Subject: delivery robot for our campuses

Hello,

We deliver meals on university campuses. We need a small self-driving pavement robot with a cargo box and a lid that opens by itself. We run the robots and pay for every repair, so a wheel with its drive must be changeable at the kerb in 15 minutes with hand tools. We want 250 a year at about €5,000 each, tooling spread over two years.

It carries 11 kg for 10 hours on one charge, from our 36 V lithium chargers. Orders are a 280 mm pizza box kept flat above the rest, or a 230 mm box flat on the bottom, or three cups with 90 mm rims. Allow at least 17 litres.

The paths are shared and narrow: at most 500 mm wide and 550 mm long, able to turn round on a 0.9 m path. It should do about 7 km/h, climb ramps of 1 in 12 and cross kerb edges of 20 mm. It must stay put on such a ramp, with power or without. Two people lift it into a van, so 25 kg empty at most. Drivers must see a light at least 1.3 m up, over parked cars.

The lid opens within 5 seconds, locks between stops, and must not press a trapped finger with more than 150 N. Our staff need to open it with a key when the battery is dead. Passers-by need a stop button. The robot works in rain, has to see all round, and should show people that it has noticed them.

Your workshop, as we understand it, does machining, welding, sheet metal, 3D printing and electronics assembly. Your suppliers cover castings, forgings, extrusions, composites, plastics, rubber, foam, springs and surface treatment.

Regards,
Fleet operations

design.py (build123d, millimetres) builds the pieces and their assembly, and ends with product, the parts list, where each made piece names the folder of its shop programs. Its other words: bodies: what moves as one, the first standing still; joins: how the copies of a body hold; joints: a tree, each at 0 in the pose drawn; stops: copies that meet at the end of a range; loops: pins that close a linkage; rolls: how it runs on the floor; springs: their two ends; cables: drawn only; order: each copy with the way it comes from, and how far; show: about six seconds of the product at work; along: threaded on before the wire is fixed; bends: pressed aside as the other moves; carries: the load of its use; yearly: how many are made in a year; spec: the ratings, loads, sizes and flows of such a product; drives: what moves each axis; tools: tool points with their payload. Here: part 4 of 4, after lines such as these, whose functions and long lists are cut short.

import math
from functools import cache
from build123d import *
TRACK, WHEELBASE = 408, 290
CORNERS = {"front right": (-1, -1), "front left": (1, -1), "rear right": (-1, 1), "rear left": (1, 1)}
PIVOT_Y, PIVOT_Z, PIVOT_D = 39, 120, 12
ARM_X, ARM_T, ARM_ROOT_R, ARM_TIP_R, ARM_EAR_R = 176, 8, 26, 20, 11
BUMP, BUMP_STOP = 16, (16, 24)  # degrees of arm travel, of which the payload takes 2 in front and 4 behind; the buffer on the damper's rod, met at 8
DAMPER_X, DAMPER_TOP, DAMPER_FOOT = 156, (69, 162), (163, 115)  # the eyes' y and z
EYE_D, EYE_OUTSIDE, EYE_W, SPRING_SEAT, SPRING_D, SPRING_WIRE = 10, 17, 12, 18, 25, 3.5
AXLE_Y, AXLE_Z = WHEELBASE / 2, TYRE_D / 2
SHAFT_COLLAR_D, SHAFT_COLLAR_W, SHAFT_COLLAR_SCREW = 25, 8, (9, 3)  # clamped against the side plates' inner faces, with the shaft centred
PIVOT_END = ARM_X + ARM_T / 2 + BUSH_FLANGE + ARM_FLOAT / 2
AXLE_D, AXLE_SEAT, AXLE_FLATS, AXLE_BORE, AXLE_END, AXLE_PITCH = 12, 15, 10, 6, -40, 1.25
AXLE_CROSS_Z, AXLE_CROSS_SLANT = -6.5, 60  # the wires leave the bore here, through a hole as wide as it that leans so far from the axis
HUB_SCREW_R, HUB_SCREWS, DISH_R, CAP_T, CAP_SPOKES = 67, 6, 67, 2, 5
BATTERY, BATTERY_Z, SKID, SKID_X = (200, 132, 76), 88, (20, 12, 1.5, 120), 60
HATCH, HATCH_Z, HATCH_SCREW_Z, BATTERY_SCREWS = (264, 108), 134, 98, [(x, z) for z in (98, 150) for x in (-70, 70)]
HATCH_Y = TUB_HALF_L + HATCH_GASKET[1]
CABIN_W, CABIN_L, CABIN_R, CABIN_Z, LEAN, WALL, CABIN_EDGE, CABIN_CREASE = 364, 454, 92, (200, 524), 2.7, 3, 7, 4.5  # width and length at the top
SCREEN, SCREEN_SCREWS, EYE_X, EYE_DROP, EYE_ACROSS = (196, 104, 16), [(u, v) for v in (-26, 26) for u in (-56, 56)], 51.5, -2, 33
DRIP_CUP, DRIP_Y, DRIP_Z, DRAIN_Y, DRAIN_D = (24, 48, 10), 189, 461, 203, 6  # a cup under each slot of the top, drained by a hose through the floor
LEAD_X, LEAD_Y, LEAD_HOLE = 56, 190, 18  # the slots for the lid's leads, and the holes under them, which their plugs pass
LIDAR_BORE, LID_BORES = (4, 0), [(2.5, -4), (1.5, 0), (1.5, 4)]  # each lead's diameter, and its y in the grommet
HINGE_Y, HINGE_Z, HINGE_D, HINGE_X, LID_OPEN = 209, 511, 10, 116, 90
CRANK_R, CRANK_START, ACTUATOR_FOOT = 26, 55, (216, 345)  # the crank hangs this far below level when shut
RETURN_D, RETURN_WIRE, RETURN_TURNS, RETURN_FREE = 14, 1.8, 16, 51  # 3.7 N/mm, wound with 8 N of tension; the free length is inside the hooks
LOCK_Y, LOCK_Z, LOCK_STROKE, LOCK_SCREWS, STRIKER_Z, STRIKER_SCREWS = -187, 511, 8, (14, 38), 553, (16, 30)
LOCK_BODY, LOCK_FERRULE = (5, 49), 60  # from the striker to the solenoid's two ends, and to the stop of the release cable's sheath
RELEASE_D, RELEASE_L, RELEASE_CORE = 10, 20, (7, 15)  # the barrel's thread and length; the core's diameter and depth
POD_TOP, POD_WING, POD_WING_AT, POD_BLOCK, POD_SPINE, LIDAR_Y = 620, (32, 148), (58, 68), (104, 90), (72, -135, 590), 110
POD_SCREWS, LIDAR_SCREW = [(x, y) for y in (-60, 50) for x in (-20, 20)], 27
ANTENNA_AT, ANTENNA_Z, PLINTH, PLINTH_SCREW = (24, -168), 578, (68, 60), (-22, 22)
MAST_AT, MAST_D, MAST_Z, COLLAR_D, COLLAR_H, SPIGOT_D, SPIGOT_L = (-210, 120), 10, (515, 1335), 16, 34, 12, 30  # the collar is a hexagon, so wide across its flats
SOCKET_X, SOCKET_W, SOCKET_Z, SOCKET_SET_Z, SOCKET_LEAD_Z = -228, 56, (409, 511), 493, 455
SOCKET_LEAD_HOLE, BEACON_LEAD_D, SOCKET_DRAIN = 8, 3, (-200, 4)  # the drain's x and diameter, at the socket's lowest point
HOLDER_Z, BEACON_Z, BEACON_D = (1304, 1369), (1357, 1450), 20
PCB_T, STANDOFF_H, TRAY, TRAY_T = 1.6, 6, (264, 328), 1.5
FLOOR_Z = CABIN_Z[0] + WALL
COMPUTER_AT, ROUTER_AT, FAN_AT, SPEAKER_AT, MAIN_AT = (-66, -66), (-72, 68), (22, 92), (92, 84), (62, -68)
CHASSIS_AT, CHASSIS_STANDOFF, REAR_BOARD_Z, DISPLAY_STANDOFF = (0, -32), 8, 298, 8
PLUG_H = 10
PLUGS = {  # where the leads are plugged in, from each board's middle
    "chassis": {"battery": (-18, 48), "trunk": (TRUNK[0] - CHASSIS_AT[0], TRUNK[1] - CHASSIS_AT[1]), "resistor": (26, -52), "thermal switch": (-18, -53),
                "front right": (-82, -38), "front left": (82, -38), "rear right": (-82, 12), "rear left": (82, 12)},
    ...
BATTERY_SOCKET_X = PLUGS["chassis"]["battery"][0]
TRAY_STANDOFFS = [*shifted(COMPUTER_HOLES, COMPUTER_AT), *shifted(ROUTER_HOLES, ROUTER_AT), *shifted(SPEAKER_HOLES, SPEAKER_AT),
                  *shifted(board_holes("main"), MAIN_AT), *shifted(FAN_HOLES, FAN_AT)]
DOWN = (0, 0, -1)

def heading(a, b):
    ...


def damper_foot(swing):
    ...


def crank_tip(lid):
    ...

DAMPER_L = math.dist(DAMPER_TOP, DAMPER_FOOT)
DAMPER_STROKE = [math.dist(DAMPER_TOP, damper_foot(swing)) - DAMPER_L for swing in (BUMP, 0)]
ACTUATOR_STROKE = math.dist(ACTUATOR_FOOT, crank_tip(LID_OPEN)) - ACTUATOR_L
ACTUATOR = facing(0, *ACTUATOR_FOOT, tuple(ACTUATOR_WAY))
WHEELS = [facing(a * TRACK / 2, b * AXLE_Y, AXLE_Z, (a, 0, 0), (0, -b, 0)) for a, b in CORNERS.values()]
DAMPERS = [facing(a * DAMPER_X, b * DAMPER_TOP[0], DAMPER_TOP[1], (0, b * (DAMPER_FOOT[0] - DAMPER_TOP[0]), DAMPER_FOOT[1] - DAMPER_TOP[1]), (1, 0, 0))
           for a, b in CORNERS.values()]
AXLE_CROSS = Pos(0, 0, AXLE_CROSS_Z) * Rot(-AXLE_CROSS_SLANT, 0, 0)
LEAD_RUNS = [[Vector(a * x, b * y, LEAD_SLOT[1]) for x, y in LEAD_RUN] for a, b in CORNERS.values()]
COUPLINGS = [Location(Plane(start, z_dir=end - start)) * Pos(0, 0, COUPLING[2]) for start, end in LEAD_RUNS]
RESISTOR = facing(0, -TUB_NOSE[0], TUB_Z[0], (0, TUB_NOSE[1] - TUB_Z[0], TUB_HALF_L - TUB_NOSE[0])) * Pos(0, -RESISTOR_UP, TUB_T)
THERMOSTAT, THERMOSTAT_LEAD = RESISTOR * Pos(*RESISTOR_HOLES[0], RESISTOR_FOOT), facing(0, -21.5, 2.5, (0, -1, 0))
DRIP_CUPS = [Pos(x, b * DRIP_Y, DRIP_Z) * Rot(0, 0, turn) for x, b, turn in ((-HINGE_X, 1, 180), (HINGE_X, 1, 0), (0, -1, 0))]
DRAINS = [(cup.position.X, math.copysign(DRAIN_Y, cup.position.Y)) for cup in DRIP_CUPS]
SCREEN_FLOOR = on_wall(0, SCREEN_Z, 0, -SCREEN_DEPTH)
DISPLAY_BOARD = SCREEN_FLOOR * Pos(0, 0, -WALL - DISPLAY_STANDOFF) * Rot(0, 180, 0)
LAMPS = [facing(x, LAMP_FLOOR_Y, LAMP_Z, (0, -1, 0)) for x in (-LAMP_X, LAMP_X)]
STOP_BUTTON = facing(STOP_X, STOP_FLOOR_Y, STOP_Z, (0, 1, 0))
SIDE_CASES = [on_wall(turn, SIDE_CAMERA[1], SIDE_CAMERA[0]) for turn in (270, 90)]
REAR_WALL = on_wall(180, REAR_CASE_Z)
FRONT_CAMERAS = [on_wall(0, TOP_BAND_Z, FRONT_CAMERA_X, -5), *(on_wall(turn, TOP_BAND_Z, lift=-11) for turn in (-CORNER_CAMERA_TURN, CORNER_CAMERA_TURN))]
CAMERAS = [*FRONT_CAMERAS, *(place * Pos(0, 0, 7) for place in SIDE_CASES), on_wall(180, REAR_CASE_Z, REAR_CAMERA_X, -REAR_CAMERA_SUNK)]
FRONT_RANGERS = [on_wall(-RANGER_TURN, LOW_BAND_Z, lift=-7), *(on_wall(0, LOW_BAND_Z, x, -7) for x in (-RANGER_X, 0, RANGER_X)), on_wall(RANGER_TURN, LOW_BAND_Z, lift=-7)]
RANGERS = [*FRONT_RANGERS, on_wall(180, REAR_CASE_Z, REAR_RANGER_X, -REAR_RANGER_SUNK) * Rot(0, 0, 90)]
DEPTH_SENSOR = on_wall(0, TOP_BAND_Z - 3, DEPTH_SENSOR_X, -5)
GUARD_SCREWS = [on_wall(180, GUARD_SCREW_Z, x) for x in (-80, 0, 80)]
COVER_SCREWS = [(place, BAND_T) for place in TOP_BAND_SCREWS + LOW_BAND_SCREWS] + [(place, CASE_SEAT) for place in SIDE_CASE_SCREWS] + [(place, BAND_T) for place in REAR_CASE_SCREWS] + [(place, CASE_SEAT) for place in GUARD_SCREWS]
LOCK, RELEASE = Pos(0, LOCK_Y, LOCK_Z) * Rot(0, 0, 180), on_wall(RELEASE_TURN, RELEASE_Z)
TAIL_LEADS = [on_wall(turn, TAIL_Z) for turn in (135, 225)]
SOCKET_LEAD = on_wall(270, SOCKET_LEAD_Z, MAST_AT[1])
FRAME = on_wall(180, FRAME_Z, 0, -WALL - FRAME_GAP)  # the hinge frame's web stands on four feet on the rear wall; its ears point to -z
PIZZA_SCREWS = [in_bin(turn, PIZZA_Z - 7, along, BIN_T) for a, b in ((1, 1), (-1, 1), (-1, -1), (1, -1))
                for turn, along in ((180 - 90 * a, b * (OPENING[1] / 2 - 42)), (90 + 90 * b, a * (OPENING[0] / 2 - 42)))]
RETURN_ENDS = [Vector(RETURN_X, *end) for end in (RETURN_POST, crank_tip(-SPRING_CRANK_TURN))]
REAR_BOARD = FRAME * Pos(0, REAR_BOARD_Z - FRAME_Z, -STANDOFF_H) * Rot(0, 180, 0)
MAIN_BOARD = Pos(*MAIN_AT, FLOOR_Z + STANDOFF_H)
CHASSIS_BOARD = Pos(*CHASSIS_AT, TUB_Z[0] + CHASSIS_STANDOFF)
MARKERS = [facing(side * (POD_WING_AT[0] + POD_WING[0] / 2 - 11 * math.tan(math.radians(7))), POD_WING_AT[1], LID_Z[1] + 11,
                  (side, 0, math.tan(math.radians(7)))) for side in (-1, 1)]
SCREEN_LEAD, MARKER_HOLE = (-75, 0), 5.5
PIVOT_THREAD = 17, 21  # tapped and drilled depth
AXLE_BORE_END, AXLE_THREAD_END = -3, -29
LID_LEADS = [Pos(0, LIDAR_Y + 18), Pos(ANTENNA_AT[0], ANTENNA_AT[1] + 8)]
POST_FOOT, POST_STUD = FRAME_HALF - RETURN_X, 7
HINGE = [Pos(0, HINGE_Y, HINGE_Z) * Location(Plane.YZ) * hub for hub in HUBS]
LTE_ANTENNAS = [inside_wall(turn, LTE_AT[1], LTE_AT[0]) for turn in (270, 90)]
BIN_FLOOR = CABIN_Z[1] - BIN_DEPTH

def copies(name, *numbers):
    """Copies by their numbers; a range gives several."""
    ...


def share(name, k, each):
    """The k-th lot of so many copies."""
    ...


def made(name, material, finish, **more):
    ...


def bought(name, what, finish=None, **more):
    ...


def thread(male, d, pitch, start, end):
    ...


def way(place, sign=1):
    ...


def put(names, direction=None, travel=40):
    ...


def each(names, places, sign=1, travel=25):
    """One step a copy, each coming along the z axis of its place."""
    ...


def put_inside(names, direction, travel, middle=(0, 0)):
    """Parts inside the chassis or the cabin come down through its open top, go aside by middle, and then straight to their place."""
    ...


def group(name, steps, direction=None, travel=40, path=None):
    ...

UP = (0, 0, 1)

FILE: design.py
SHEET, PLATE, BLACK, SATIN, BRONZE = "aluminium 5052-H32", "aluminium 6061-T6", "#1c1d21 paint", "#26282d paint", "#a9783f paint"
STEEL_BLACK, UNIT_BLACK = "blackened steel", "black plastic"
DAMPER = "coil-over shock absorber 105 mm eye to eye, spring 25 N/mm, free length 72, with bump stop and rebound cushion"
# The actuator's rod only rests on its nut, so it can't pull. The lid follows it down by its own weight, and lifts off a finger by hand, with or without power. The return spring
# brings it back over its balance, and bears some of its weight over the last 30 degrees. It closes with 1.0 to 1.8 N m: 90 N on a finger at the rear edge, and 4 N at the front.
ACTUATOR_UNIT = ("push-only linear actuator 12 V 24 W, stroke 40, 400 N rated, 500 N peak, 10 mm/s, with self-locking lead screw, limit switches, potentiometer "
                 "and two reed switches that read the rod")
WHEEL_RATED, WHEEL_PEAK = 3.5, 9
MOTOR = f"frameless outrunner motor 113 x 16, 36 V, {WHEEL_RATED} N m rated and {WHEEL_PEAK} N m peak, 1.2 N m/A, 3 ohm, 6 mH, with three Hall sensors and a thermistor"
LOCK_UNIT = "potted solenoid bolt 12 V 8 W with return spring and a tail for a release cable"
RELEASE_UNIT = "keyed emergency release lock M10 x 1 with pull-out core and Bowden cable"
SCREEN_UNIT = "LED dot-matrix face display 5 V 4 W"

# Machine screws have a nylon locking patch, which also seals their threads, and those in the weather are stainless. The axle nuts get threadlocker.
# Hub covers are bedded in sealant; bands, cases, pod, plinth and socket on butyl tape; sensors and the leads in the axles are sealed in with silicone.
# The arms' hubs are packed with grease, and the boards have a conformal coat
PIECES = {
    **made("Chassis tub", SHEET, BLACK), **made("Side plate", SHEET, BLACK), **made("Battery skid", "aluminium 6063-T6", BLACK),
    **made("Chassis cover", SHEET, BLACK), **made("Battery hatch", SHEET, BLACK), **made("Cabin spacer", PLATE, "aluminium"),
    **made("Cover gasket", "foam", "black foam"), **made("Hatch gasket", "foam", "black foam"),
    **made("Bumper", "PC-ABS", SATIN), **made("Bumper cap", "rubber EPDM", "#33353b rubber"),
    **made("Pivot shaft", "hardened shaft steel", "chrome", threads=[thread(False, 6, 1, (0, 0, a * PIVOT_END), (0, 0, a * (PIVOT_END - PIVOT_THREAD[0]))) for a in (-1, 1)]),
    **made("Arm", PLATE, BRONZE), **made("Arm hub", PLATE, BRONZE), **made("Damper sleeve", "stainless steel 303", "stainless steel"),
    **made("Axle", "steel C45", "zinc steel", threads=[thread(True, AXLE_D, AXLE_PITCH, (0, 0, AXLE_END), (0, 0, AXLE_THREAD_END))]),
    **made("Seal sleeve", "stainless steel 303", "stainless steel"), **made("Hub shell", "aluminium A380", BLACK), **made("Hub cover", "aluminium A380", BLACK),
    **made("Tyre", "rubber NR", "#6c6b6e rubber"), **made("Wheel cap", "PC", "#2e2e33 plastic"),
    **made("Cabin", "PA6", SATIN), **made("Left skin", "PET", "#e6e9f0 plastic"), **made("Right skin", "PET", "#e6e9f0 plastic"), **made("Protector", "rubber EPDM", "black rubber"),
    **made("Camera band", "PA12", BLACK), **made("Sensor band", "PA12", BLACK), **made("Rear case", "PA12", BLACK), **made("Lid guard", "PA12", BLACK),
    **made("Right camera case", "PA12", BLACK), **made("Left camera case", "PA12", BLACK), **made("Screen protector", "acrylic", "clear"),
    **made("Drip cup", "PA12", BLACK), **made("Rim gasket", "foam", "black foam"),
    **made("Tray", SHEET, "aluminium"), **made("Chassis board", "FR4", "green plastic"), **made("Main board", "FR4", "green plastic"),
    **made("Display board", "FR4", "green plastic"), **made("Rear board", "FR4", "green plastic"),
    **made("Hinge frame", SHEET, "aluminium"), **made("Cheek", SHEET, "aluminium"), **made("Hinge shaft", "alloy steel 42CrMo4", "zinc steel"),
    **made("Hinge arm", PLATE, BLACK), **made("Crank", PLATE, BLACK), **made("Frame sleeve", PLATE, "aluminium"), **made("Striker", "stainless steel 304", "stainless steel"),
    **made("Bin", "ABS", "white plastic"), **made("Pizza support", "PA12", "#14a9ff paint"), **made("Cup holder", "foam", "dark grey foam"),
    **made("Rim", "PC-ABS", "#14a9ff paint"), **made("Rim plug", "rubber EPDM", "black rubber"),
    **made("Lid", "PC", SATIN), **made("Lid liner", "ABS", "black plastic"), **made("Lid gasket", "foam", "black foam"),
    **made("Pod", "ABS", SATIN), **made("Antenna plinth", "PA12", BLACK),
    **made("Mast socket", "PA12", BLACK), **made("Mast collar", PLATE, BLACK),
    **made("Beacon holder", "PA12", "#f26a1b paint"), **made("Flag", "PC", "white plastic"),

    **bought("Battery", "lithium-ion battery pack 36 V 17.5 Ah in a hard case, with protection board, thermistor, button, charging socket and XT60 socket", "#20304a plastic", grams=2870,
             threads=[thread(False, 5, 0.8, (x, 0, z - BATTERY_Z), (x, -12, z - BATTERY_Z)) for x, z in BATTERY_SCREWS]),
    **bought("Stator", MOTOR, "copper", grams=480), **bought("Magnet ring", MOTOR, "steel", grams=270),
    **bought("Bearing inner ring", "BEARING 6001"), **bought("Bearing outer ring", "BEARING 6001"),
    **bought("Shaft seal", "lip seal 17 x 25 x 4", "black rubber", material="rubber NBR", grams=2),
    **bought("Damper body", DAMPER, STEEL_BLACK, grams=45), **bought("Damper rod", DAMPER, "chrome", grams=35),
    **bought("Damper spring", DAMPER, STEEL_BLACK, grams=41, material="spring steel"), **bought("Bump stop", DAMPER, "black rubber", grams=5, material="rubber NR"),
    **bought("Pivot bush", "flanged sintered bronze bush 12 x 16 x 12, flange 20 x 2", "bronze", material="sintered bronze"),
    **bought("Hinge bush", "flanged PTFE-lined bronze bush 10 x 12 x 7, flange 18 x 1", "bronze", material="phosphor bronze"),
    **bought("Pivot washer", "stainless mudguard washer 6.4 x 24 x 2", STEEL_BLACK, material="stainless steel 304"),
    **bought("Thrust washer", "stainless thrust washer AS 1226, 12 x 26 x 1", "stainless steel", material="stainless steel 420"),
    **bought("Pivot circlip", "stainless circlip DIN 471 12 x 1", "stainless steel", material="stainless steel 420", flexible=True),
    **bought("Shaft collar", "slit clamp collar 12 x 25 x 8 for an M3 screw", "aluminium", material=PLATE,
             threads=[thread(False, 3, 0.5, (SHAFT_COLLAR_SCREW[0], -0.6, 0), (SHAFT_COLLAR_SCREW[0], -8.5, 0))]),
    **bought("Lead grommet", "oval membrane grommet 38 x 11", "black rubber", material="rubber EPDM"),
    **bought("Trunk grommet", "rubber grommet 18 with collar", "black rubber", material="rubber EPDM"),
    **bought("Lid grommet", "split sealing grommet 18 for three leads of 2.5, 1.5 and 1.5", "black rubber", material="rubber EPDM"),
    **bought("Lidar grommet", "split sealing grommet 18 for one lead of 4", "black rubber", material="rubber EPDM"),
    **bought("Beacon grommet", "sealing grommet 8 for one lead of 3", "black rubber", material="rubber EPDM"),
    **bought("Cabin pad", "rubber washer 12 x 24 x 5", "black rubber", material="rubber EPDM"),
    **bought("Frame pad", "self-adhesive soft rubber washer 8 x 16 x 4", "black rubber", material="rubber EPDM"),
    **bought("Speaker gasket", "self-adhesive foam ring 40 x 54 x 6", "black foam", material="foam"),
    **bought("Air filter", "water-repellent filter mat 72 x 3 with an adhesive rim", "black foam", material="foam"),
    **bought("Motor coupling", "sealed 9-pole round plug and socket, moulded on the motor lead", UNIT_BLACK, grams=5),
    **bought("Brake resistor", "aluminium-housed resistor 15 ohm, size HS50", "aluminium", grams=32),
    **bought("Thermostat", "bimetal thermal switch in a TO-220 case, normally closed, opens at 80 C, 48 V 0.5 A", UNIT_BLACK, grams=2),
    **bought("Camera", "HD board camera 5 V 1 W with M12 lens", UNIT_BLACK, grams=12),
    **bought("Rangefinder", "time-of-flight rangefinder 5 V 0.6 W", "#08080c plastic", grams=6),
    **bought("Depth sensor", "stereo depth sensor board 5 V 2 W", "#1d7a45 plastic", grams=20),
    **bought("Screen", SCREEN_UNIT, "#2b2d31 plastic", grams=150, threads=[thread(False, 3, 0.5, (*spot, 0), (*spot, 7)) for spot in SCREEN_SCREWS]),
    **bought("Eye matrix", SCREEN_UNIT, "#38f0f0 plastic", grams=4),
    **bought("Display standoff", "brass spacer M3 x 8, male and female", "brass", material="brass C360",
             threads=[thread(True, 3, 0.5, (0, 0, 0), (0, 0, -8)), thread(False, 3, 0.5, (0, 0, DISPLAY_STANDOFF), (0, 0, 2))]),
    **bought("Headlamp", "LED lamp 23 mm 12 V 1.5 W with M10 stem", "#f4e9a0 plastic", grams=14, threads=[thread(True, 10, 1, (0, 0, 0), (0, 0, -16))]),
    **bought("Tail light", "self-adhesive LED strip 12 V 1 W", "#3a4fd0 plastic", grams=4),
    **bought("Marker lamp", "LED marker lamp 12 V 0.2 W", "white plastic", grams=2),
    **bought("Beacon", "LED beacon tube 20 x 93, 12 V 2 W", "#e4e8e2 plastic", grams=22),
    **bought("Stop button", "latching stop button 16 mm, normally closed, 48 V 1 A, sealed", "red plastic", grams=20, threads=[thread(True, 16, 1, (0, 0, 0), (0, 0, -14))]),
    **bought("Stop button nut", "panel nut M16 x 1", "zinc steel", grams=2, threads=[thread(False, 16, 1, (0, 0, 0), (0, 0, 3))]),
    **bought("Mobile antenna", "self-adhesive LTE antenna", UNIT_BLACK, grams=6),
    **bought("Satellite antenna", "self-adhesive active GNSS antenna 46 x 46", UNIT_BLACK, grams=40),
    **bought("Lidar", "360 degree scanning lidar 5 V 2.5 W", "#16171b plastic", grams=180,
             threads=[thread(False, 3, 0.5, (a * LIDAR_SCREW, b * LIDAR_SCREW, 0), (a * LIDAR_SCREW, b * LIDAR_SCREW, 7)) for a in (-1, 1) for b in (-1, 1)]),
    **bought("Computer", "embedded GPU computer 12 V 15 W in a finned case", "aluminium", grams=380),
    **bought("Router", "LTE router 12 V 4 W", "#3b3f46 plastic", grams=125),
    **bought("Fan", "fan 60 x 15, 12 V 1.2 W", UNIT_BLACK, grams=35), **bought("Speaker", "waterproof loudspeaker 50 mm 8 ohm 2 W", UNIT_BLACK, grams=40),
    **bought("Actuator body", ACTUATOR_UNIT, "aluminium", grams=300), **bought("Actuator rod", ACTUATOR_UNIT, "stainless steel", grams=50),
    **bought("Lock body", LOCK_UNIT, "zinc steel", grams=60, threads=[thread(False, 3, 0.5, (x, 0, 10), (x, 0, 4.4)) for x in LOCK_SCREWS]),
    **bought("Lock bolt", LOCK_UNIT, "stainless steel", grams=6),
    **bought("Release barrel", RELEASE_UNIT, STEEL_BLACK, grams=12, threads=[thread(True, RELEASE_D, 1, (0, 0, 0), (0, 0, -RELEASE_L))]),
    **bought("Release core", RELEASE_UNIT, STEEL_BLACK, grams=5),
    **bought("Cross pin", "hardened dowel pin ISO 8734, 4 x 18", "steel", material="bearing steel 100Cr6"),
    **bought("Foot pin", "grooved clevis pin 6 x 37", "stainless steel", material="stainless steel 303"),
    **bought("Crank pin", "hardened dowel pin ISO 8734, 6 x 36", "steel", material="bearing steel 100Cr6"),
    **bought("Spring pin", "grooved pin with neck DIN 1469, 6 x 30", "stainless steel", material="stainless steel 303"),
    **bought("Spring post", "necked spring post 6 x 13 with M4 stud", "stainless steel", material="stainless steel 303",
             threads=[thread(True, 4, 0.7, (0, 0, POST_FOOT), (0, 0, POST_FOOT - POST_STUD))]),
    **bought("Return spring", f"extension spring {RETURN_WIRE} x {RETURN_D}, 3.7 N/mm, free length {RETURN_FREE}", "zinc steel", material="spring steel"),
    **bought("Mast", "pultruded fibreglass tube 10 x 6, 820 long", "black plastic", grams=78),  # it bends away from a hand or a branch
    **bought("Flag clip", "nylon P-clip 10 mm", "white plastic", material="PA6"),
    **{name: {"bought": size} for name, size in {
        "Mount nut": "CLINCH M6", "Damper nut": "CLINCH M6", "Bumper nut": "CLINCH M5", "Hatch standoff": "STANDOFF M5x6", "Frame nut": "STANDOFF M4x4",
        "Chassis standoff": "STANDOFF M3x8", "Tray standoff": "STANDOFF M3x6", "Frame standoff": "STANDOFF M3x6",
        "Cover insert": "INSERT M3x3", "Rim insert": "INSERT M4x5", "Socket insert": "INSERT M4x8", "Lid insert": "INSERT M4x5",
        "Resistor nut": "CLINCH M3", "Resistor screw": "ISO7380 M3x6", "Flange screw": "ISO4762 M5x6", "Rim washer": "ISO7089 M4", "Pivot seal": "ORING 20x2.5",
        "Axle nut": "ISO4035 M12x1.25", "Headlamp nut": "ISO4035 M10x1", "Flag nut": "ISO4032 M3", "Damper washer": "ISO7089 M6",
        "Hinge clip": "DIN6799 8", "Pin clip": "DIN6799 4", "Mast set screw": "ISO4026 M4x12", "Pivot bolt": "ISO4017 M6x16",
        "Upper damper bolt": "ISO7380 M6x35", "Lower damper bolt": "ISO7380 M6x30", "Cabin bolt": "ISO7380 M6x25", "Hatch screw": "ISO7380 M5x8",
        "Front bumper screw": "ISO7380 M5x8", "Rear bumper screw": "ISO7380 M5x10", "Rim screw": "ISO7380 M4x8", "Hub screw": "ISO7380 M3x10", "Lock screw": "ISO7380 M3x8", "Flag screw": "ISO7380 M3x6",
        "Lidar screw": "ISO7380 M3x8", "Unit screw": "ISO7380 M3x6", "Board screw": "ISO7380 M3x6", "Fan screw": "ISO7380 M3x16",
        "Support screw": "TAPPING 2.9x9.5", "Lid tapping screw": "TAPPING 2.9x9.5", "Sensor screw": "TAPPING 2.2x6.5",
        "Socket screw": "TAPPING 3.5x13", "Collar screw": "ISO4762 M3x10", "Thermostat screw": "ISO7380 M3x8", "Post nut": "ISO4032 M4", "Release nut": "ISO4035 M10x1"}.items()},
    **bought("Cover screw", "ISO7380 M3x6", STEEL_BLACK), **bought("Frame screw", "ISO7380 M4x10", STEEL_BLACK), **bought("Lid screw", "ISO7380 M4x14", STEEL_BLACK),
}

BODIES = {
    "frame": ["Chassis tub-1"],
    "lid": ["Lid-1", "Lid liner-1", "Lid gasket-1", "Striker-1", "Pod-1", "Lidar-1", "Antenna plinth-1", "Satellite antenna-1", "Hinge shaft-1", *share("Crank", 1, 2),
            *share("Lid screw", 1, 4), *share("Lidar screw", 1, 4), *share("Marker lamp", 1, 2), *share("Lid tapping screw", 1, 14),
            *share("Hinge arm", 1, 2), *share("Hinge clip", 1, 2), *share("Cross pin", 1, 4), *share("Lid insert", 1, 4), "Crank pin-1", "Spring pin-1"],
    "actuator": ["Actuator body-1"], "actuator rod": ["Actuator rod-1"], "lock bolt": ["Lock bolt-1"], "release core": ["Release core-1"],
}
ACTUATOR_SWING = [heading(ACTUATOR_FOOT, crank_tip(lid)) - heading(ACTUATOR_FOOT, crank_tip(0)) for lid in range(LID_OPEN + 1)]
JOINTS = [
    {"name": "lock", "type": "slide", "on": "frame", "moves": "lock bolt", "at": [0, LOCK_Y, LOCK_Z], "axis": [-1, 0, 0], "range": [0, LOCK_STROKE]},
    {"name": "release", "type": "slide", "on": "frame", "moves": "release core", "at": list(RELEASE.position), "axis": way(RELEASE), "range": [0, LOCK_STROKE],
     "holds_by": ["Release core-1", "Release barrel-1"]},
    {"name": "lid", "type": "hinge", "on": "frame", "moves": "lid", "at": [0, HINGE_Y, HINGE_Z], "axis": [-1, 0, 0], "range": [0, LID_OPEN], "after": {"lock": LOCK_STROKE}},
    {"name": "actuator swing", "type": "hinge", "on": "frame", "moves": "actuator", "at": [0, *ACTUATOR_FOOT], "axis": [1, 0, 0], "range": [min(ACTUATOR_SWING), max(ACTUATOR_SWING)]},
    {"name": "actuator stroke", "type": "slide", "on": "actuator", "moves": "actuator rod", "at": [0, *ACTUATOR_FOOT], "axis": way(ACTUATOR), "range": [0, ACTUATOR_STROKE]},
]
LOOPS = [{"between": ["actuator rod", "lid"], "at": [0, *crank_tip(0)], "axis": [1, 0, 0]}]
DRIVES = [{"joint": "lid", "by": ["Actuator body-1", "Actuator rod-1"], "rated": 7, "peak": 8.8, "speed": 25, "brake": True},  # no brake, but a screw that locks itself
          {"joint": "lock", "by": ["Lock body-1", "Lock bolt-1"], "rated": 5, "peak": 5, "speed": 80}]
STOPS, BENDS = [{"joint": "lid", "at": LID_OPEN, "between": ["Crank pin-1", "Cheek-1"]}], []
SPRINGS = [{"copy": "Return spring-1", "from": ["frame", list(RETURN_ENDS[0])], "to": ["lid", list(RETURN_ENDS[1])]}]
JOINS = [
    *([name, "Chassis tub-1", "weld"] for name in share("Side plate", 1, 2) + share("Battery skid", 1, 2)),  # TIG
    *([name, "Hinge frame-1", "weld"] for name in share("Cheek", 1, 2)),  # TIG
    *([name, "Chassis tub-1", "press"] for name in share("Mount nut", 1, 4) + share("Bumper nut", 1, 2) + share("Hatch standoff", 1, 4) + share("Chassis standoff", 1, 6)),
    *([shaft_copy, plate, "glue"] for shaft_copy in share("Pivot shaft", 1, 2) for plate in share("Side plate", 1, 2)),  # retaining compound
    *([f"Shaft collar-{k}", f"Pivot shaft-{(k + 1) // 2}", "clamp"] for k in range(1, 5)),
    *([f"Bumper cap-{k}", f"Bumper-{(k + 1) // 2}", "press"] for k in range(1, 5)),
    ["Cover gasket-1", "Chassis cover-1", "glue"], ["Hatch gasket-1", "Battery hatch-1", "glue"],
    *([name, "Cabin-1", "press"] for name in share("Cover insert", 1, len(COVER_SCREWS)) + share("Rim insert", 1, 4)),  # knurled, and melted in
    *([name, "Cabin-1", "glue"] for name in ["Left skin-1", "Right skin-1", *share("Protector", 1, 2), *share("Tail light", 1, 2), *share("Mobile antenna", 1, 2)]),
    ["Screen protector-1", "Screen-1", "glue"], ["Screen-1", "Cabin-1", "glue"],  # sealing tape
    *([name, "Screen-1", "solder"] for name in share("Eye matrix", 1, 2)),  # the panel comes with its LEDs soldered on
    *([name, "Cabin-1", "glue"] for name in ["Rim gasket-1", *share("Drip cup", 1, 3), *share("Air filter", 1, 2)]), ["Speaker gasket-1", "Tray-1", "glue"],
    *([name, "Lid-1", "press"] for name in share("Lid insert", 1, 4)),  # knurled, and melted in
    ["Crank pin-1", "Crank-1", "press"], ["Spring pin-1", "Crank-2", "press"], *([name, "Hinge frame-1", "glue"] for name in share("Frame pad", 1, 4)),
    *([name, "Tray-1", "press"] for name in share("Tray standoff", 1, len(TRAY_STANDOFFS))),
    *([name, "Hinge frame-1", "press"] for name in share("Frame nut", 1, 4) + share("Frame standoff", 1, 4) + share("Hinge bush", 1, 2)),
    *([f"Cross pin-{k}", name, "press"] for k, hub in enumerate(("Hinge arm-1", "Crank-1", "Hinge arm-2", "Crank-2"), 1) for name in (hub, "Hinge shaft-1")),
    *([name, "Rim-1", "press"] for name in share("Rim plug", 1, 4)), ["Cup holder-1", "Bin-1", "rests"],
    ["Bin-1", "Cabin-1", "rests"],  # it hangs by its flange, and the rim keeps that down
    ["Lid gasket-1", "Lid liner-1", "glue"], ["Satellite antenna-1", "Antenna plinth-1", "glue"], *([name, "Pod-1", "glue"] for name in share("Marker lamp", 1, 2)),
    ["Socket insert-1", "Mast socket-1", "press"],  # knurled, and melted in
    ["Mast-1", "Mast collar-1", "glue"], ["Beacon holder-1", "Mast-1", "glue"], ["Beacon-1", "Beacon holder-1", "glue"],
    *([name, "Mast-1", "clamp"] for name in share("Flag clip", 1, 2)),
]
CORNER_STEPS = []

for k, (corner, (a, b)) in enumerate(CORNERS.items(), 1):
    out, inward, plate = (a, 0, 0), (-a, 0, 0), f"Side plate-{1 if a < 0 else 2}"
    one = lambda name: f"{name}-{k}"
    inner, outer, bushes, seals = (share(name, k, 2) for name in ("Bearing inner ring", "Bearing outer ring", "Pivot bush", "Pivot seal"))
    top, foot = [a * DAMPER_X, b * DAMPER_TOP[0], DAMPER_TOP[1]], [a * DAMPER_X, b * DAMPER_FOOT[0], DAMPER_FOOT[1]]
    BODIES |= {
        f"{corner} arm": [*map(one, ("Arm", "Arm hub", "Axle", "Stator", "Seal sleeve", "Axle nut", "Lower damper bolt")), *bushes, *inner, f"Damper sleeve-{k + 4}", f"Damper washer-{k + 4}"],
        f"{corner} wheel": [*map(one, ("Hub shell", "Magnet ring", "Hub cover", "Shaft seal", "Tyre", "Wheel cap")), *outer, *share("Hub screw", k, HUB_SCREWS)],
        f"{corner} damper": [one("Damper body"), one("Damper spring")], f"{corner} damper rod": [one("Damper rod"), one("Bump stop")]}
    JOINTS += [
        {"name": f"{corner} arm", "type": "hinge", "on": "frame", "moves": f"{corner} arm", "at": [a * ARM_X, b * PIVOT_Y, PIVOT_Z], "axis": [b, 0, 0], "range": [0, BUMP],
         "holds_by": "load"},  # the damper's spring holds it against the robot's weight
        {"name": f"{corner} wheel", "type": "hinge", "on": f"{corner} arm", "moves": f"{corner} wheel", "at": [a * TRACK / 2, b * AXLE_Y, AXLE_Z], "axis": [1, 0, 0]},
        {"name": f"{corner} damper swing", "type": "hinge", "on": "frame", "moves": f"{corner} damper", "at": top, "axis": [b, 0, 0],
         "range": [heading(DAMPER_TOP, damper_foot(swing)) - heading(DAMPER_TOP, DAMPER_FOOT) for swing in (0, BUMP)]},
        {"name": f"{corner} damper stroke", "type": "slide", "on": f"{corner} damper", "moves": f"{corner} damper rod", "at": top, "axis": way(DAMPERS[k - 1]),
         "range": DAMPER_STROKE}]
    LOOPS.append({"between": [f"{corner} damper rod", f"{corner} arm"], "at": foot, "axis": [1, 0, 0]})
    STOPS += [{"joint": f"{corner} arm", "at": end, "between": [one("Damper rod"), one("Damper body")]} for end in (0, BUMP)]
    BENDS.append([one("Bump stop"), one("Damper body")])
    SPRINGS.append({"copy": one("Damper spring"), "from": [f"{corner} damper", list((DAMPERS[k - 1] * Pos(0, 0, SPRING_SEAT)).position)],
                    "to": [f"{corner} damper rod", list((DAMPERS[k - 1] * Pos(0, 0, DAMPER_L - SPRING_SEAT)).position)]})
    DRIVES.append({"joint": f"{corner} wheel", "by": [one("Stator"), one("Magnet ring")], "rated": WHEEL_RATED, "peak": WHEEL_PEAK, "speed": 1200})  # 200 rpm is 7.2 km/h
    JOINS += [[one("Arm hub"), one("Arm"), "weld"], *([bush, one("Arm hub"), "press"] for bush in bushes), [one("Damper nut"), plate, "press"],
              [one("Stator"), one("Axle"), "press"], [outer[0], one("Hub shell"), "press"], [outer[1], one("Hub cover"), "press"], [one("Shaft seal"), one("Hub cover"), "press"],
              *([name, one("Axle"), "press"] for name in inner),  # a push fit, j6, against the axle's shoulders
              [one("Tyre"), one("Hub shell"), "press"],  # stretched on over a cone, and clamped between the two flanges
              [one("Magnet ring"), one("Hub shell"), "glue"], [one("Wheel cap"), one("Hub shell"), "glue"]]  # epoxy; acrylic tape on the flange, and a ring of it that seals the anvil's hole
    CORNER_STEPS += group(corner, [
        put(one("Hub shell")), put([inner[0], outer[0]], inward), put(one("Magnet ring"), inward), put(one("Tyre"), inward, 50),
        *group(f"{corner} stator", [put(one("Axle")), put(one("Stator"), out)], inward, 50),
        *group(f"{corner} cover", [put(one("Hub cover")), put([inner[1], outer[1]], out), put(one("Shaft seal"), inward)], inward),
        put(share("Hub screw", k, HUB_SCREWS), inward), put(one("Seal sleeve"), inward), put(one("Wheel cap"), out),
        *group(f"{corner} bushed arm", [put(one("Arm")), put(one("Arm hub"), inward), put(bushes[0], out), put(bushes[1], inward),
                                        put(seals[0], out), put(seals[1], inward)], inward),
        put(one("Axle nut"), inward), put(f"Damper sleeve-{k + 4}", inward), put([one("Damper body"), one("Damper rod"), one("Damper spring"), one("Bump stop")], inward),
        put(f"Damper washer-{k + 4}", inward), put(one("Lower damper bolt"), inward), put(one("Damper sleeve"), inward)], out, 70)
    CORNER_STEPS += [put([one("Pivot washer"), one("Damper washer")], out), put([one("Pivot bolt"), one("Upper damper bolt")], out, 60),
                     put_inside(one("Motor coupling"), inward, 15, (0, b * 25))]

FORE, AFT, LEFT, RIGHT = (0, -1, 0), (0, 1, 0), (1, 0, 0), (-1, 0, 0)
SENSORS = [(f"Camera-{k}", place) for k, place in enumerate(CAMERAS, 1)] + [(f"Rangefinder-{k}", place) for k, place in enumerate(RANGERS, 1)] + [("Depth sensor-1", DEPTH_SENSOR)]


def fitted_cover(name, sensors, direction, screws):
    """A cover takes its sensors aside, goes on the cabin, and is screwed to its inserts."""
    steps = [put(f"{name}-1")]
    for k in sensors:
        sensor, place = SENSORS[k - 1]
        steps += [put(sensor, way(place, -1), 30), put(share("Sensor screw", k, 2), way(place, -1), 30)]
    return [*group(name, steps, direction, 50), *each(copies("Cover screw", screws), [COVER_SCREWS[k - 1][0] for k in screws])]


CHASSIS_STEPS = [
    put("Chassis tub-1"), put_inside(share("Battery skid", 1, 2), FORE, 60), put("Side plate-1", RIGHT), put("Side plate-2", LEFT),
    put_inside(share("Mount nut", 1, 2), DOWN, 8, (0, 40)), put_inside(share("Mount nut", 2, 2), DOWN, 8, (0, -40)),
    put_inside(share("Bumper nut", 1, 2), AFT, 70), put_inside(share("Hatch standoff", 1, 4), FORE, 70),
    put_inside(copies("Damper nut", 1, 3), LEFT, 8), put_inside(copies("Damper nut", 2, 4), RIGHT, 8), put(share("Chassis standoff", 1, 6), DOWN, 12),
    put(copies("Lead grommet", 1, 3), RIGHT, 12), put(copies("Lead grommet", 2, 4), LEFT, 12),
    put(share("Resistor nut", 1, 2), way(RESISTOR, -1)), put("Brake resistor-1", way(RESISTOR), 130), put("Thermostat-1", way(RESISTOR), 130),
    put(["Resistor screw-1", "Thermostat screw-1"], way(RESISTOR), 130),
    put("Chassis board-1", UP, 130), put(copies("Board screw", range(13, 19)), UP, 130),
    put(share("Shaft collar", 1, 4), UP, 90), put(share("Pivot shaft", 1, 2), LEFT, 340), put(share("Collar screw", 1, 4), UP, 90),
    *(put(copies(name, *numbers), side, 50) for name in ("Pivot circlip", "Thrust washer") for numbers, side in (((1, 3), RIGHT), ((2, 4), LEFT))),
    *CORNER_STEPS,
    *group("battery drawer", [put("Battery hatch-1"), put("Hatch gasket-1", FORE), put("Battery-1", FORE), put(share("Hatch screw", 1, 4), AFT)], AFT, 160),
    put(copies("Hatch screw", 5, 6), AFT), put("Bumper-1", FORE), put("Bumper-2", AFT), put(share("Front bumper screw", 1, 2), FORE, 60), put(share("Rear bumper screw", 1, 2), AFT, 60),
    put(share("Bumper cap", 1, 2), FORE), put(share("Bumper cap", 2, 2), AFT),
    *group("chassis cover", [put("Chassis cover-1"), put("Cover gasket-1", DOWN), put("Trunk grommet-1", UP)], UP), put(share("Cabin spacer", 1, 4), UP),
    put(copies("Flange screw", 1, 3), RIGHT, 100), put(copies("Flange screw", 2, 4), LEFT, 100), put(share("Cabin pad", 1, 4), UP),
]
LID_DRIVE_STEPS = [
    put("Hinge frame-1"), put(share("Cheek", 1, 2), way(FRAME, -1)), put(share("Frame nut", 1, 4), way(FRAME, -1)), put(share("Frame standoff", 1, 4), way(FRAME)),
    put("Hinge bush-1", RIGHT), put("Hinge bush-2", LEFT), put("Rear board-1", way(REAR_BOARD)), put(share("Board screw", 3, 4), way(REAR_BOARD)),
    put(["Actuator body-1", "Actuator rod-1"], way(FRAME, -1), 60), put("Foot pin-1", LEFT, 42), put("Pin clip-1", FORE), put("Crank-1", FORE), put("Hinge shaft-1", LEFT, 200),
    put(share("Hinge clip", 1, 2), FORE), *group("spring crank", [put("Crank-2"), put("Spring pin-1", RIGHT)], LEFT, 50), put("Cross pin-4", way(HINGE[3] * Rot(0, 90, 0))),
    put("Hinge arm-1", RIGHT), put("Hinge arm-2", LEFT), put(copies("Cross pin", 1, 3), AFT), put("Cross pin-2", FORE),
    {**put("Crank pin-1"), "path": [[30, 0, 0], [0, -60, 0]]},
    put("Spring post-1", LEFT), {**put("Post nut-1"), "path": [[-10, 0, 0], [0, -60, 0]]}, put("Return spring-1", FORE), put(share("Frame pad", 1, 4), way(FRAME)),
]
CABIN_STEPS = [
    put("Cabin-1"), *each(share("Cover insert", 1, len(COVER_SCREWS)), [place for place, _ in COVER_SCREWS]), put(share("Rim insert", 1, 4), UP),
    put(["Right skin-1", "Protector-1"], RIGHT, 60), put(["Left skin-1", "Protector-2"], LEFT, 60), *each(share("Tail light", 1, 2), TAIL_LEADS),
    *(put_inside(name, way(place), 60) for name, place in zip(share("Mobile antenna", 1, 2), LTE_ANTENNAS)),
    put(["Screen-1", *share("Eye matrix", 1, 2)], way(SCREEN_FLOOR)), put_inside(share("Display standoff", 1, 4), way(DISPLAY_BOARD), 80), put("Screen protector-1", way(SCREEN_FLOOR)),
    put_inside("Display board-1", way(DISPLAY_BOARD), 80), put_inside(share("Board screw", 2, 4), way(DISPLAY_BOARD), 80),
    put(share("Headlamp", 1, 2), FORE, 50), put_inside("Headlamp nut-1", AFT, 80, (40, 0)), put_inside("Headlamp nut-2", AFT, 80, (-40, 0)),
    {"put": ["Lock body-1", "Lock bolt-1"], "path": [[0, 45, 0], [0, 0, 40]]}, put(share("Lock screw", 1, 2), UP),
    put(["Release barrel-1", "Release core-1"], way(RELEASE)), put_inside("Release nut-1", way(RELEASE, -1), 100),
    put_inside(share("Drip cup", 1, 2), FORE, 70), put_inside("Drip cup-3", AFT, 70), put("Rim gasket-1", UP), put(share("Air filter", 1, 2), DOWN),
    put(["Lid grommet-1", "Lidar grommet-1"], UP), put("Beacon grommet-1", way(SOCKET_LEAD)),
    *fitted_cover("Camera band", (1, 2, 3, 13), FORE, range(1, 5)), *fitted_cover("Sensor band", range(7, 12), FORE, range(5, 9)),
    *fitted_cover("Right camera case", (4,), way(SIDE_CASES[0]), range(9, 11)), *fitted_cover("Left camera case", (5,), way(SIDE_CASES[1]), range(11, 13)),
    *fitted_cover("Rear case", (6, 12), way(REAR_WALL), range(13, 15)),
    put("Stop button-1", AFT), put_inside("Stop button nut-1", FORE, 100),
    *group("socket", [put("Mast socket-1"), put("Socket insert-1", RIGHT)], way(SIDE_CASES[0])), put_inside(share("Socket screw", 1, 3), way(SIDE_CASES[0], -1), 80),
]
TRAY_STEPS = [
    put("Tray-1"), put(share("Tray standoff", 1, len(TRAY_STANDOFFS)), DOWN), put("Speaker gasket-1", UP), put(["Computer-1", "Router-1", "Speaker-1", "Fan-1", "Main board-1"], UP),
    put([*share("Unit screw", 1, 10), *share("Fan screw", 1, 4), *share("Board screw", 1, 4)], UP, 70),
]
BIN_STEPS = [put("Bin-1"), put(share("Pizza support", 1, 4), UP, 90), *each(share("Support screw", 1, 8), PIZZA_SCREWS), put("Cup holder-1", UP, 230)]
LID_STEPS = [
    put("Lid-1"), put(share("Lid insert", 1, 4), DOWN),
    *group("pod", [put("Pod-1"), put("Lidar-1", UP), put(share("Lidar screw", 1, 4), DOWN, 70), *each(share("Marker lamp", 1, 2), MARKERS)], UP),
    *group("antenna", [put("Antenna plinth-1"), put("Satellite antenna-1", UP)], UP), put("Striker-1", DOWN), put(share("Lid tapping screw", 1, 8), DOWN, 60),
    *group("lid drive", LID_DRIVE_STEPS, DOWN), put(share("Lid screw", 1, 4), DOWN),
    *group("liner", [put("Lid liner-1"), put("Lid gasket-1", DOWN)], path=[[0, 0, -15], [360, 0, 0]]), put(copies("Lid tapping screw", range(9, 15)), DOWN),
]
MAST_STEPS = [
    put("Mast collar-1"), put("Mast-1", UP), put(share("Flag clip", 1, 2), UP, 400), put("Beacon holder-1", UP), put("Beacon-1", UP), put("Flag-1", RIGHT),
    put(share("Flag screw", 1, 2), RIGHT), put(share("Flag nut", 1, 2), LEFT),
]
# The lid goes on with its drive, tilted so that the striker clears the cabin, and with the lock's bolt pushed back. Its leads and the mast's are plugged in through the
# empty hatchway. Bin and rim go in last, and come out first, with the lid swung open on its hinge.
ORDER = [
    *CHASSIS_STEPS, *group("cabin", CABIN_STEPS, UP), *group("electronics", TRAY_STEPS, UP, 350), put(share("Cabin bolt", 1, 4), UP, 360),
    {"group": "lid", "steps": LID_STEPS}, {"put": ["@lid"], "turn": {"at": [0, HINGE_Y, HINGE_Z], "axis": [-1, 0, 0], "angle": 6}, "path": [[0, -110, 0], [0, 0, 300]]},
    put(share("Frame sleeve", 1, 4), way(FRAME)), put(share("Frame screw", 1, 4), way(FRAME)),
    put("Lid guard-1", AFT), *each(copies("Cover screw", range(15, 18)), GUARD_SCREWS), *group("mast", MAST_STEPS, UP, 50), put("Mast set screw-1", RIGHT),
    *group("bin", BIN_STEPS, UP, 240), *group("rim", [put("Rim-1"), put(share("Rim washer", 1, 4), UP)], UP, 20),
    put(share("Rim screw", 1, 4), UP, 20), put(share("Rim plug", 1, 4), UP, 8),
]


def cable(d, *path, finish="black rubber"):
    """A lead along a path of points, bent round its corners. A point that isn't on the frame comes as (body, point)."""
    path = [(p[0], Vector(p[1])) if isinstance(p, tuple) and isinstance(p[0], str) else ("frame", Vector(p)) for p in path]
    runs = [(b - a).normalized() for (_, a), (_, b) in zip(path, path[1:])]
    through = [(*path[0], runs[0])]
    for (body, corner), before, after in zip(path[1:], runs, runs[1:]):
        reach = 3.4 * d * math.tan(math.radians(before.get_angle(after) / 2))
        through += [(body, corner - before * reach, before), (body, corner + after * reach, after)] if reach > 0.1 else [(body, corner, after)]
    through.append((*path[-1], runs[-1]))
    return {"d": d, "finish": finish, "through": [[body, [round(v, 2) for v in point], [round(v, 4) for v in run]] for body, point, run in through]}


def out_of(place, start, end):
    """Two points along the z axis of a place."""
    return [(place * Pos(0, 0, z)).position for z in (start, end)]


def from_plug(name, plug, rise):
    place = {"chassis": CHASSIS_BOARD, "main": MAIN_BOARD, "display": DISPLAY_BOARD, "rear": REAR_BOARD}[name]
    return out_of(place * Pos(*PLUGS[name][plug]), PCB_T + PLUG_H, PCB_T + PLUG_H + rise)


def to_plug(name, plug, rise):
    return from_plug(name, plug, rise)[::-1]


def down_to(start, z):
    """Goes on from the last point straight up or down to that height."""
    return [*start, Vector(start[-1].X, start[-1].Y, z)]


def to_computer(x, end, z):
    """Down from the height z into a socket in the computer's front (end -1) or back (1)."""
    y = COMPUTER_AT[1] + end * 53
    return [(x, y + end * 20, z), (x, y + end * 20, PORT_Z), (x, y, PORT_Z)]


def to_main(plug, z):
    return to_plug("main", plug, z - FLOOR_Z - STANDOFF_H - PCB_T - PLUG_H)


def to_rear(plug, rise=22):
    """Down the rear bay into a plug of the rear board."""
    near, end = to_plug("rear", plug, rise)
    return [Vector(near.X, near.Y, near.Z + 22), near, end]


def up_to_rear(plug, rise):
    """From the bottom of a drip loop up into a plug of the rear board."""
    near, end = to_plug("rear", plug, rise)
    return [Vector(near.X, near.Y, LOOP_Z), near, end]


def motor_leads(corner, run, coupling):
    """One lead runs out of the axle, with a sag for the arm's travel, and through its grommet to the coupling; the other from there to the board, in a loop that lets it be drawn out."""
    (a, b), (start, end) = CORNERS[corner], run
    arm_points = [(a * (TRACK / 2 + AXLE_CROSS_Z), b * AXLE_Y, AXLE_Z), (start.X, b * AXLE_Y, AXLE_Z)]
    return [cable(5, *((f"{corner} arm", p) for p in arm_points), start + (0, b * 13, -20), start, coupling.position),
            cable(5, coupling.position, end, (end.X, end.Y, 150), *to_plug("chassis", corner, 54))]


def phase_wire(corner, wheel, x):
    """From the end of the lead's sheath through the axle's slanting hole to the windings."""
    mouth = (AXLE_CROSS * Pos(x, 0, 12)).position
    path = [(x, 0, AXLE_CROSS_Z - 6), (x, 0, AXLE_CROSS_Z), mouth, (x, 36, mouth.Z)]
    return cable(1.5, *((f"{corner} arm", (wheel * Pos(*point)).position) for point in path))


def drain_hose(cup, outlet):
    """From a drip cup's spout down between the bin and the boards, and out through the floor."""
    (x, y, z), near = cup.position, math.copysign(172, outlet[1])
    return cable(DRAIN_D, (x, y, z - 8), (x, y, z - 18), (x, near, z - 45), (x, near, 300), (*outlet, 235), (*outlet, CABIN_Z[0] - 2), finish="grey rubber")


def over_hinge(x, aside, z):
    """From a bight inside the lid, which pays out 45 as it opens, through the rim's slot and the grommet, and down the rear bay to the height z."""
    y = LEAD_Y + aside
    bight = [(0.8 * x, 100), (1.7 * x, 135), (x, y - 25), (x, y)]
    return [*in_lid(*((*spot, LID_WAY_Z) for spot in bight)), (x, y, 490), (x, y - 12, 400), (x, y - 12, z)]


def in_lid(*points):
    return [("lid", p) for p in points]


PORT_Z, LOOP_Z, DECK_Z, LID_WAY_Z = 228, 245, 284, 553
LIDAR_LEAD, ANTENNA_LEAD = (tuple(place.position)[:2] for place in LID_LEADS)

# Supply rails
#   36 V, 20 A: battery -> fuse on the chassis board -> solid-state disconnect (four 60 V MOSFETs, which close slowly to charge the link) -> four MOSFET bridges with shunts
#     that read both ways, 7.5 A peak in the windings and 5 A from the link each -> couplings -> motor leads (3 phases, 5 Hall wires and the thermistor).
#     Above 45.8 V a comparator switches the brake resistor across the link: 140 W at the peak, 50 W for good on the tub. A suppressor diode backs it.
#     If its transistor sticks, the controllers see that at its drain and drop the stop loop; so does the thermostat on the resistor, at 80 C. The disconnect then opens.
#   36 V, 2.6 A: 5 A fuse -> trunk, with CAN and the stop loop -> main board.
#   12 V, 3.5 A: first converter on the main board -> a resettable fuse each for computer, router, fan, headlamps and display board; the 5 V converter.
#   12 V, 3.1 A: second converter -> rear board: fuse and stop switch -> lock, and H-bridge -> lid actuator, with its limit switches and potentiometer; a fuse each for beacon,
#     tail and marker lights. The actuator takes up to 2 A. Without power the release's key draws the bolt, and the lid is lifted by hand.
#   5 V, 2 A: main board -> fuse -> front rangefinders (I2C); the speaker's amplifier. 5 V, 1 A: display board -> screen. 5 V, 0.5 A: rear board -> rear rangefinder.
#   5 V over USB from the computer: six cameras, depth sensor and lidar. The router feeds its two mobile antennas and the satellite antenna.
# Stop circuit, 12 V, 0.2 A: chassis board -> thermostat -> trunk -> main board -> rear board -> stop button, and back. Its return feeds the gate drivers and four brake relays, and holds the
# disconnect and the lid's stop switch closed; the chassis and rear controllers read it. It holds itself, so releasing the button starts nothing until a reset is sent.
# The button, the thermostat, either chassis controller, a blown fuse or a dead battery drops it, and the relays' normally closed contacts short the windings: the laden robot stops from
# 7.2 km/h in about 0.5 m, and creeps at 0.13 m/s on a slope of 1 in 12. Hubs of this kind have no friction brake: the drives hold it on a slope.
# Each lead ends in a keyed plug that passes its holes (the lamps': 4.3 x 3.2); on a board, plugs of different voltages differ in kind or in poles. The lid's and the mast's leads
# hang in drip loops below their plugs, and loose runs are tied to adhesive mounts. The boards' plugs aren't drawn, and leads that share one meet at it
CABLES = [
    cable(7, *((BATTERY_SOCKET_X, HATCH_Y - BATTERY[1] - y, BATTERY_Z + BATTERY[2] - 16) for y in (10, 28)), (45, -70, 166), (-30, -70, 138),  # long enough to draw the pack out
          *to_plug("chassis", "battery", 42), finish="red rubber"),
    *(lead for corner, run, place in zip(CORNERS, LEAD_RUNS, COUPLINGS) for lead in motor_leads(corner, run, place)),
    *(phase_wire(corner, wheel, x) for corner, wheel in zip(CORNERS, WHEELS) for x in (-1.6, 0, 1.6)),
    *(cable(2, *down_to([(RESISTOR * Pos(a * x, 0, 8)).position for x in (35, 45)], 120), *to_plug("chassis", "resistor", 24)) for a in (-1, 1)),
    cable(3, *down_to(out_of(THERMOSTAT * THERMOSTAT_LEAD, 0, 10), 134), *to_plug("chassis", "thermal switch", 38)),  # two cores
    *(drain_hose(cup, outlet) for cup, outlet in zip(DRIP_CUPS, DRAINS)),
    cable(7, *from_plug("chassis", "trunk", 170), *to_main("trunk", 266)),
    cable(5, *to_main("computer", 275)[::-1], *to_computer(-24, 1, 275)),
    cable(3, *to_main("router", 250)[::-1], (-15, 48, 250), (-15, 48, 220), (ROUTER_AT[0] + 42, 48, 220)),
    cable(4, (-100, COMPUTER_AT[1] + 53, 218), (-100, ROUTER_AT[1] - 37, 218), finish="blue rubber"),
    cable(2, *to_main("fan", 240)[::-1], (FAN_AT[0], 50, 240), (FAN_AT[0], 50, 212), (FAN_AT[0], FAN_AT[1] - 30, 212)),
    cable(2, *to_main("speaker", 244)[::-1], (SPEAKER_AT[0] - 24, 30, 244), (*SPEAKER_AT, 244), (*SPEAKER_AT, FLOOR_Z + STANDOFF_H + 19)),
    *(cable(2, *down_to(out_of(place, 7, 22), 294), (ROUTER_AT[0] + x, 135, 294), (ROUTER_AT[0] + x, 135, 225), (ROUTER_AT[0] + x, ROUTER_AT[1] + 45, 225))
      for place, x in zip(LTE_ANTENNAS, (-30, 30))),
    cable(4, *down_to(from_plug("display", "main", 15), 270), *to_main("display", 270)),
    cable(3, *from_plug("display", "screen", 12), *out_of(SCREEN_FLOOR * Pos(*SCREEN_LEAD), 0, -WALL - DISPLAY_STANDOFF - PCB_T - PLUG_H - 12)[::-1]),
    *(cable(3, *down_to(out_of(place, -16, -32), 278), *to_main(plug, 278)) for place, plug in zip(LAMPS, ("right lamp", "left lamp"))),
    *(cable(2, *down_to(out_of(place, -10, -26), 256), *to_main("rangefinders", 256)) if place.position.X > -10 else
      cable(2, *down_to(out_of(place, -10, -26), 256), (10, -160, 256), *to_main("rangefinders", 256)) for place in FRONT_RANGERS),
    cable(3, *down_to([*out_of(FRONT_CAMERAS[0], -5, -17), *out_of(FRONT_CAMERAS[0] * Pos(28, 0), -17, -52)], DECK_Z), *to_computer(-44, -1, DECK_Z)),  # round the drip cup
    *(cable(3, *down_to(out_of(place, -5, -reach), DECK_Z), *to_computer(x, -1, DECK_Z))
      for place, reach, x in zip([*FRONT_CAMERAS[1:], DEPTH_SENSOR], (30, 30, 52), (-84, -24, -64))),
    *(cable(3, *down_to(out_of(place, -5, -30), DECK_Z + 8), *to_computer(x, -1, DECK_Z + 8)) for place, x in zip(CAMERAS[3:5], (-108, -34))),
    cable(3, *down_to(out_of(CAMERAS[5], -5, -44), DECK_Z), *to_computer(-44, 1, DECK_Z)),
    cable(5, *from_plug("rear", "main", 70), *to_main("rear", REAR_BOARD_Z + PLUGS["rear"]["main"][1])),
    cable(2, *down_to(out_of(RANGERS[5], -10, -55), 350), *to_rear("rangefinder", 44)),
    cable(3, *(("actuator", p) for p in out_of(ACTUATOR * Pos(-6, -26), 20, 4)), *to_rear("actuator", 14)),
    cable(3, *((x, LOCK_Y + 7, LOCK_Z - 6) for x in (-LOCK_BODY[1], -88)), (-88, LOCK_Y + 12, 298), *to_plug("rear", "lock", 60)),
    cable(3, *((x, LOCK_Y, LOCK_Z) for x in (-LOCK_FERRULE, -85)), *out_of(RELEASE, -RELEASE_L - 5, -RELEASE_L), finish="grey rubber"),  # the release's Bowden cable
    cable(BEACON_LEAD_D, (*MAST_AT, BEACON_Z[0]), (*MAST_AT, SOCKET_LEAD_Z + 1.2), out_of(SOCKET_LEAD, 0, -24)[1], (-150, 160, LOOP_Z), *up_to_rear("beacon", 24)),
    *(cable(2, *down_to(out_of(place, 0, -16), 360), *to_rear(plug, 28)) for place, plug in zip(TAIL_LEADS, ("left tail", "right tail"))),
    cable(3, *out_of(STOP_BUTTON, -26, -40), *to_plug("rear", "stop", 16), finish="red rubber"),
    cable(LIDAR_BORE[0], *in_lid((*LIDAR_LEAD, POD_TOP), (*LIDAR_LEAD, LID_WAY_Z)), *over_hinge(-LEAD_X, LIDAR_BORE[1], LOOP_Z), *to_computer(-64, 1, DECK_Z - 8)),
    cable(LID_BORES[0][0], *in_lid((*ANTENNA_LEAD, ANTENNA_Z), (*ANTENNA_LEAD, LID_WAY_Z)), *over_hinge(LEAD_X, LID_BORES[0][1], PORT_Z - 16),
          (-55, 150, PORT_Z), (-55, ROUTER_AT[1] + 37, PORT_Z)),
    *(cable(d, *in_lid(*out_of(place, -5, -14), (place.position.X * 0.8, LIDAR_Y - 10, 590), (LIDAR_LEAD[0] + x, LIDAR_LEAD[1], 590), (LIDAR_LEAD[0] + x, LIDAR_LEAD[1], LID_WAY_Z)),
            *over_hinge(LEAD_X, aside, LOOP_Z), *up_to_rear(plug, 30)) for place, x, (d, aside), plug in zip(MARKERS, (-4, 4), LID_BORES[1:], ("right marker", "left marker"))),
]

product = {
    "name": "Sidewalk delivery robot",
    "yearly": 250,
    "pieces": PIECES,
    "bodies": BODIES,
    "joins": JOINS,
    "joints": JOINTS,
    "loops": LOOPS,
    "stops": STOPS,
    "springs": SPRINGS,
    "bends": BENDS,
    "drives": DRIVES,
    "rolls": {"along": [0, -1, 0], "wheels": [[f"{corner} wheel", f"Tyre-{k}"] for k, corner in enumerate(CORNERS, 1)]},
    "tools": [{"on": "Bin-1", "at": [0, 0, BIN_FLOOR], "payload_kg": 11}],
    "carries": [{"on": ["Bin-1"], "newtons": 108}],
    "cables": CABLES,
    "order": ORDER,
    "show": [
        {"move": {"roll": 450}, "seconds": 1.5},
        {"move": {"front right arm": BUMP}, "seconds": 0.3},
        {"move": {"front right arm": 0, "rear right arm": BUMP, "roll": 600}, "seconds": 0.4},
        {"move": {"rear right arm": 0, "roll": 700}, "seconds": 0.4},
        {"light": True, "move": {"lock": LOCK_STROKE}, "seconds": 0.3},
        {"move": {"lid": LID_OPEN}, "seconds": 1.8},
        {"move": {"lid": 0}, "seconds": 1.5},
        {"move": {"lock": 0}, "seconds": 0.3},
    ],
    "spec": {"grams": 24000, "size": [None, None, BEACON_Z[1]], "volts": 36, "watts": 60, "run_hours": 10},
}
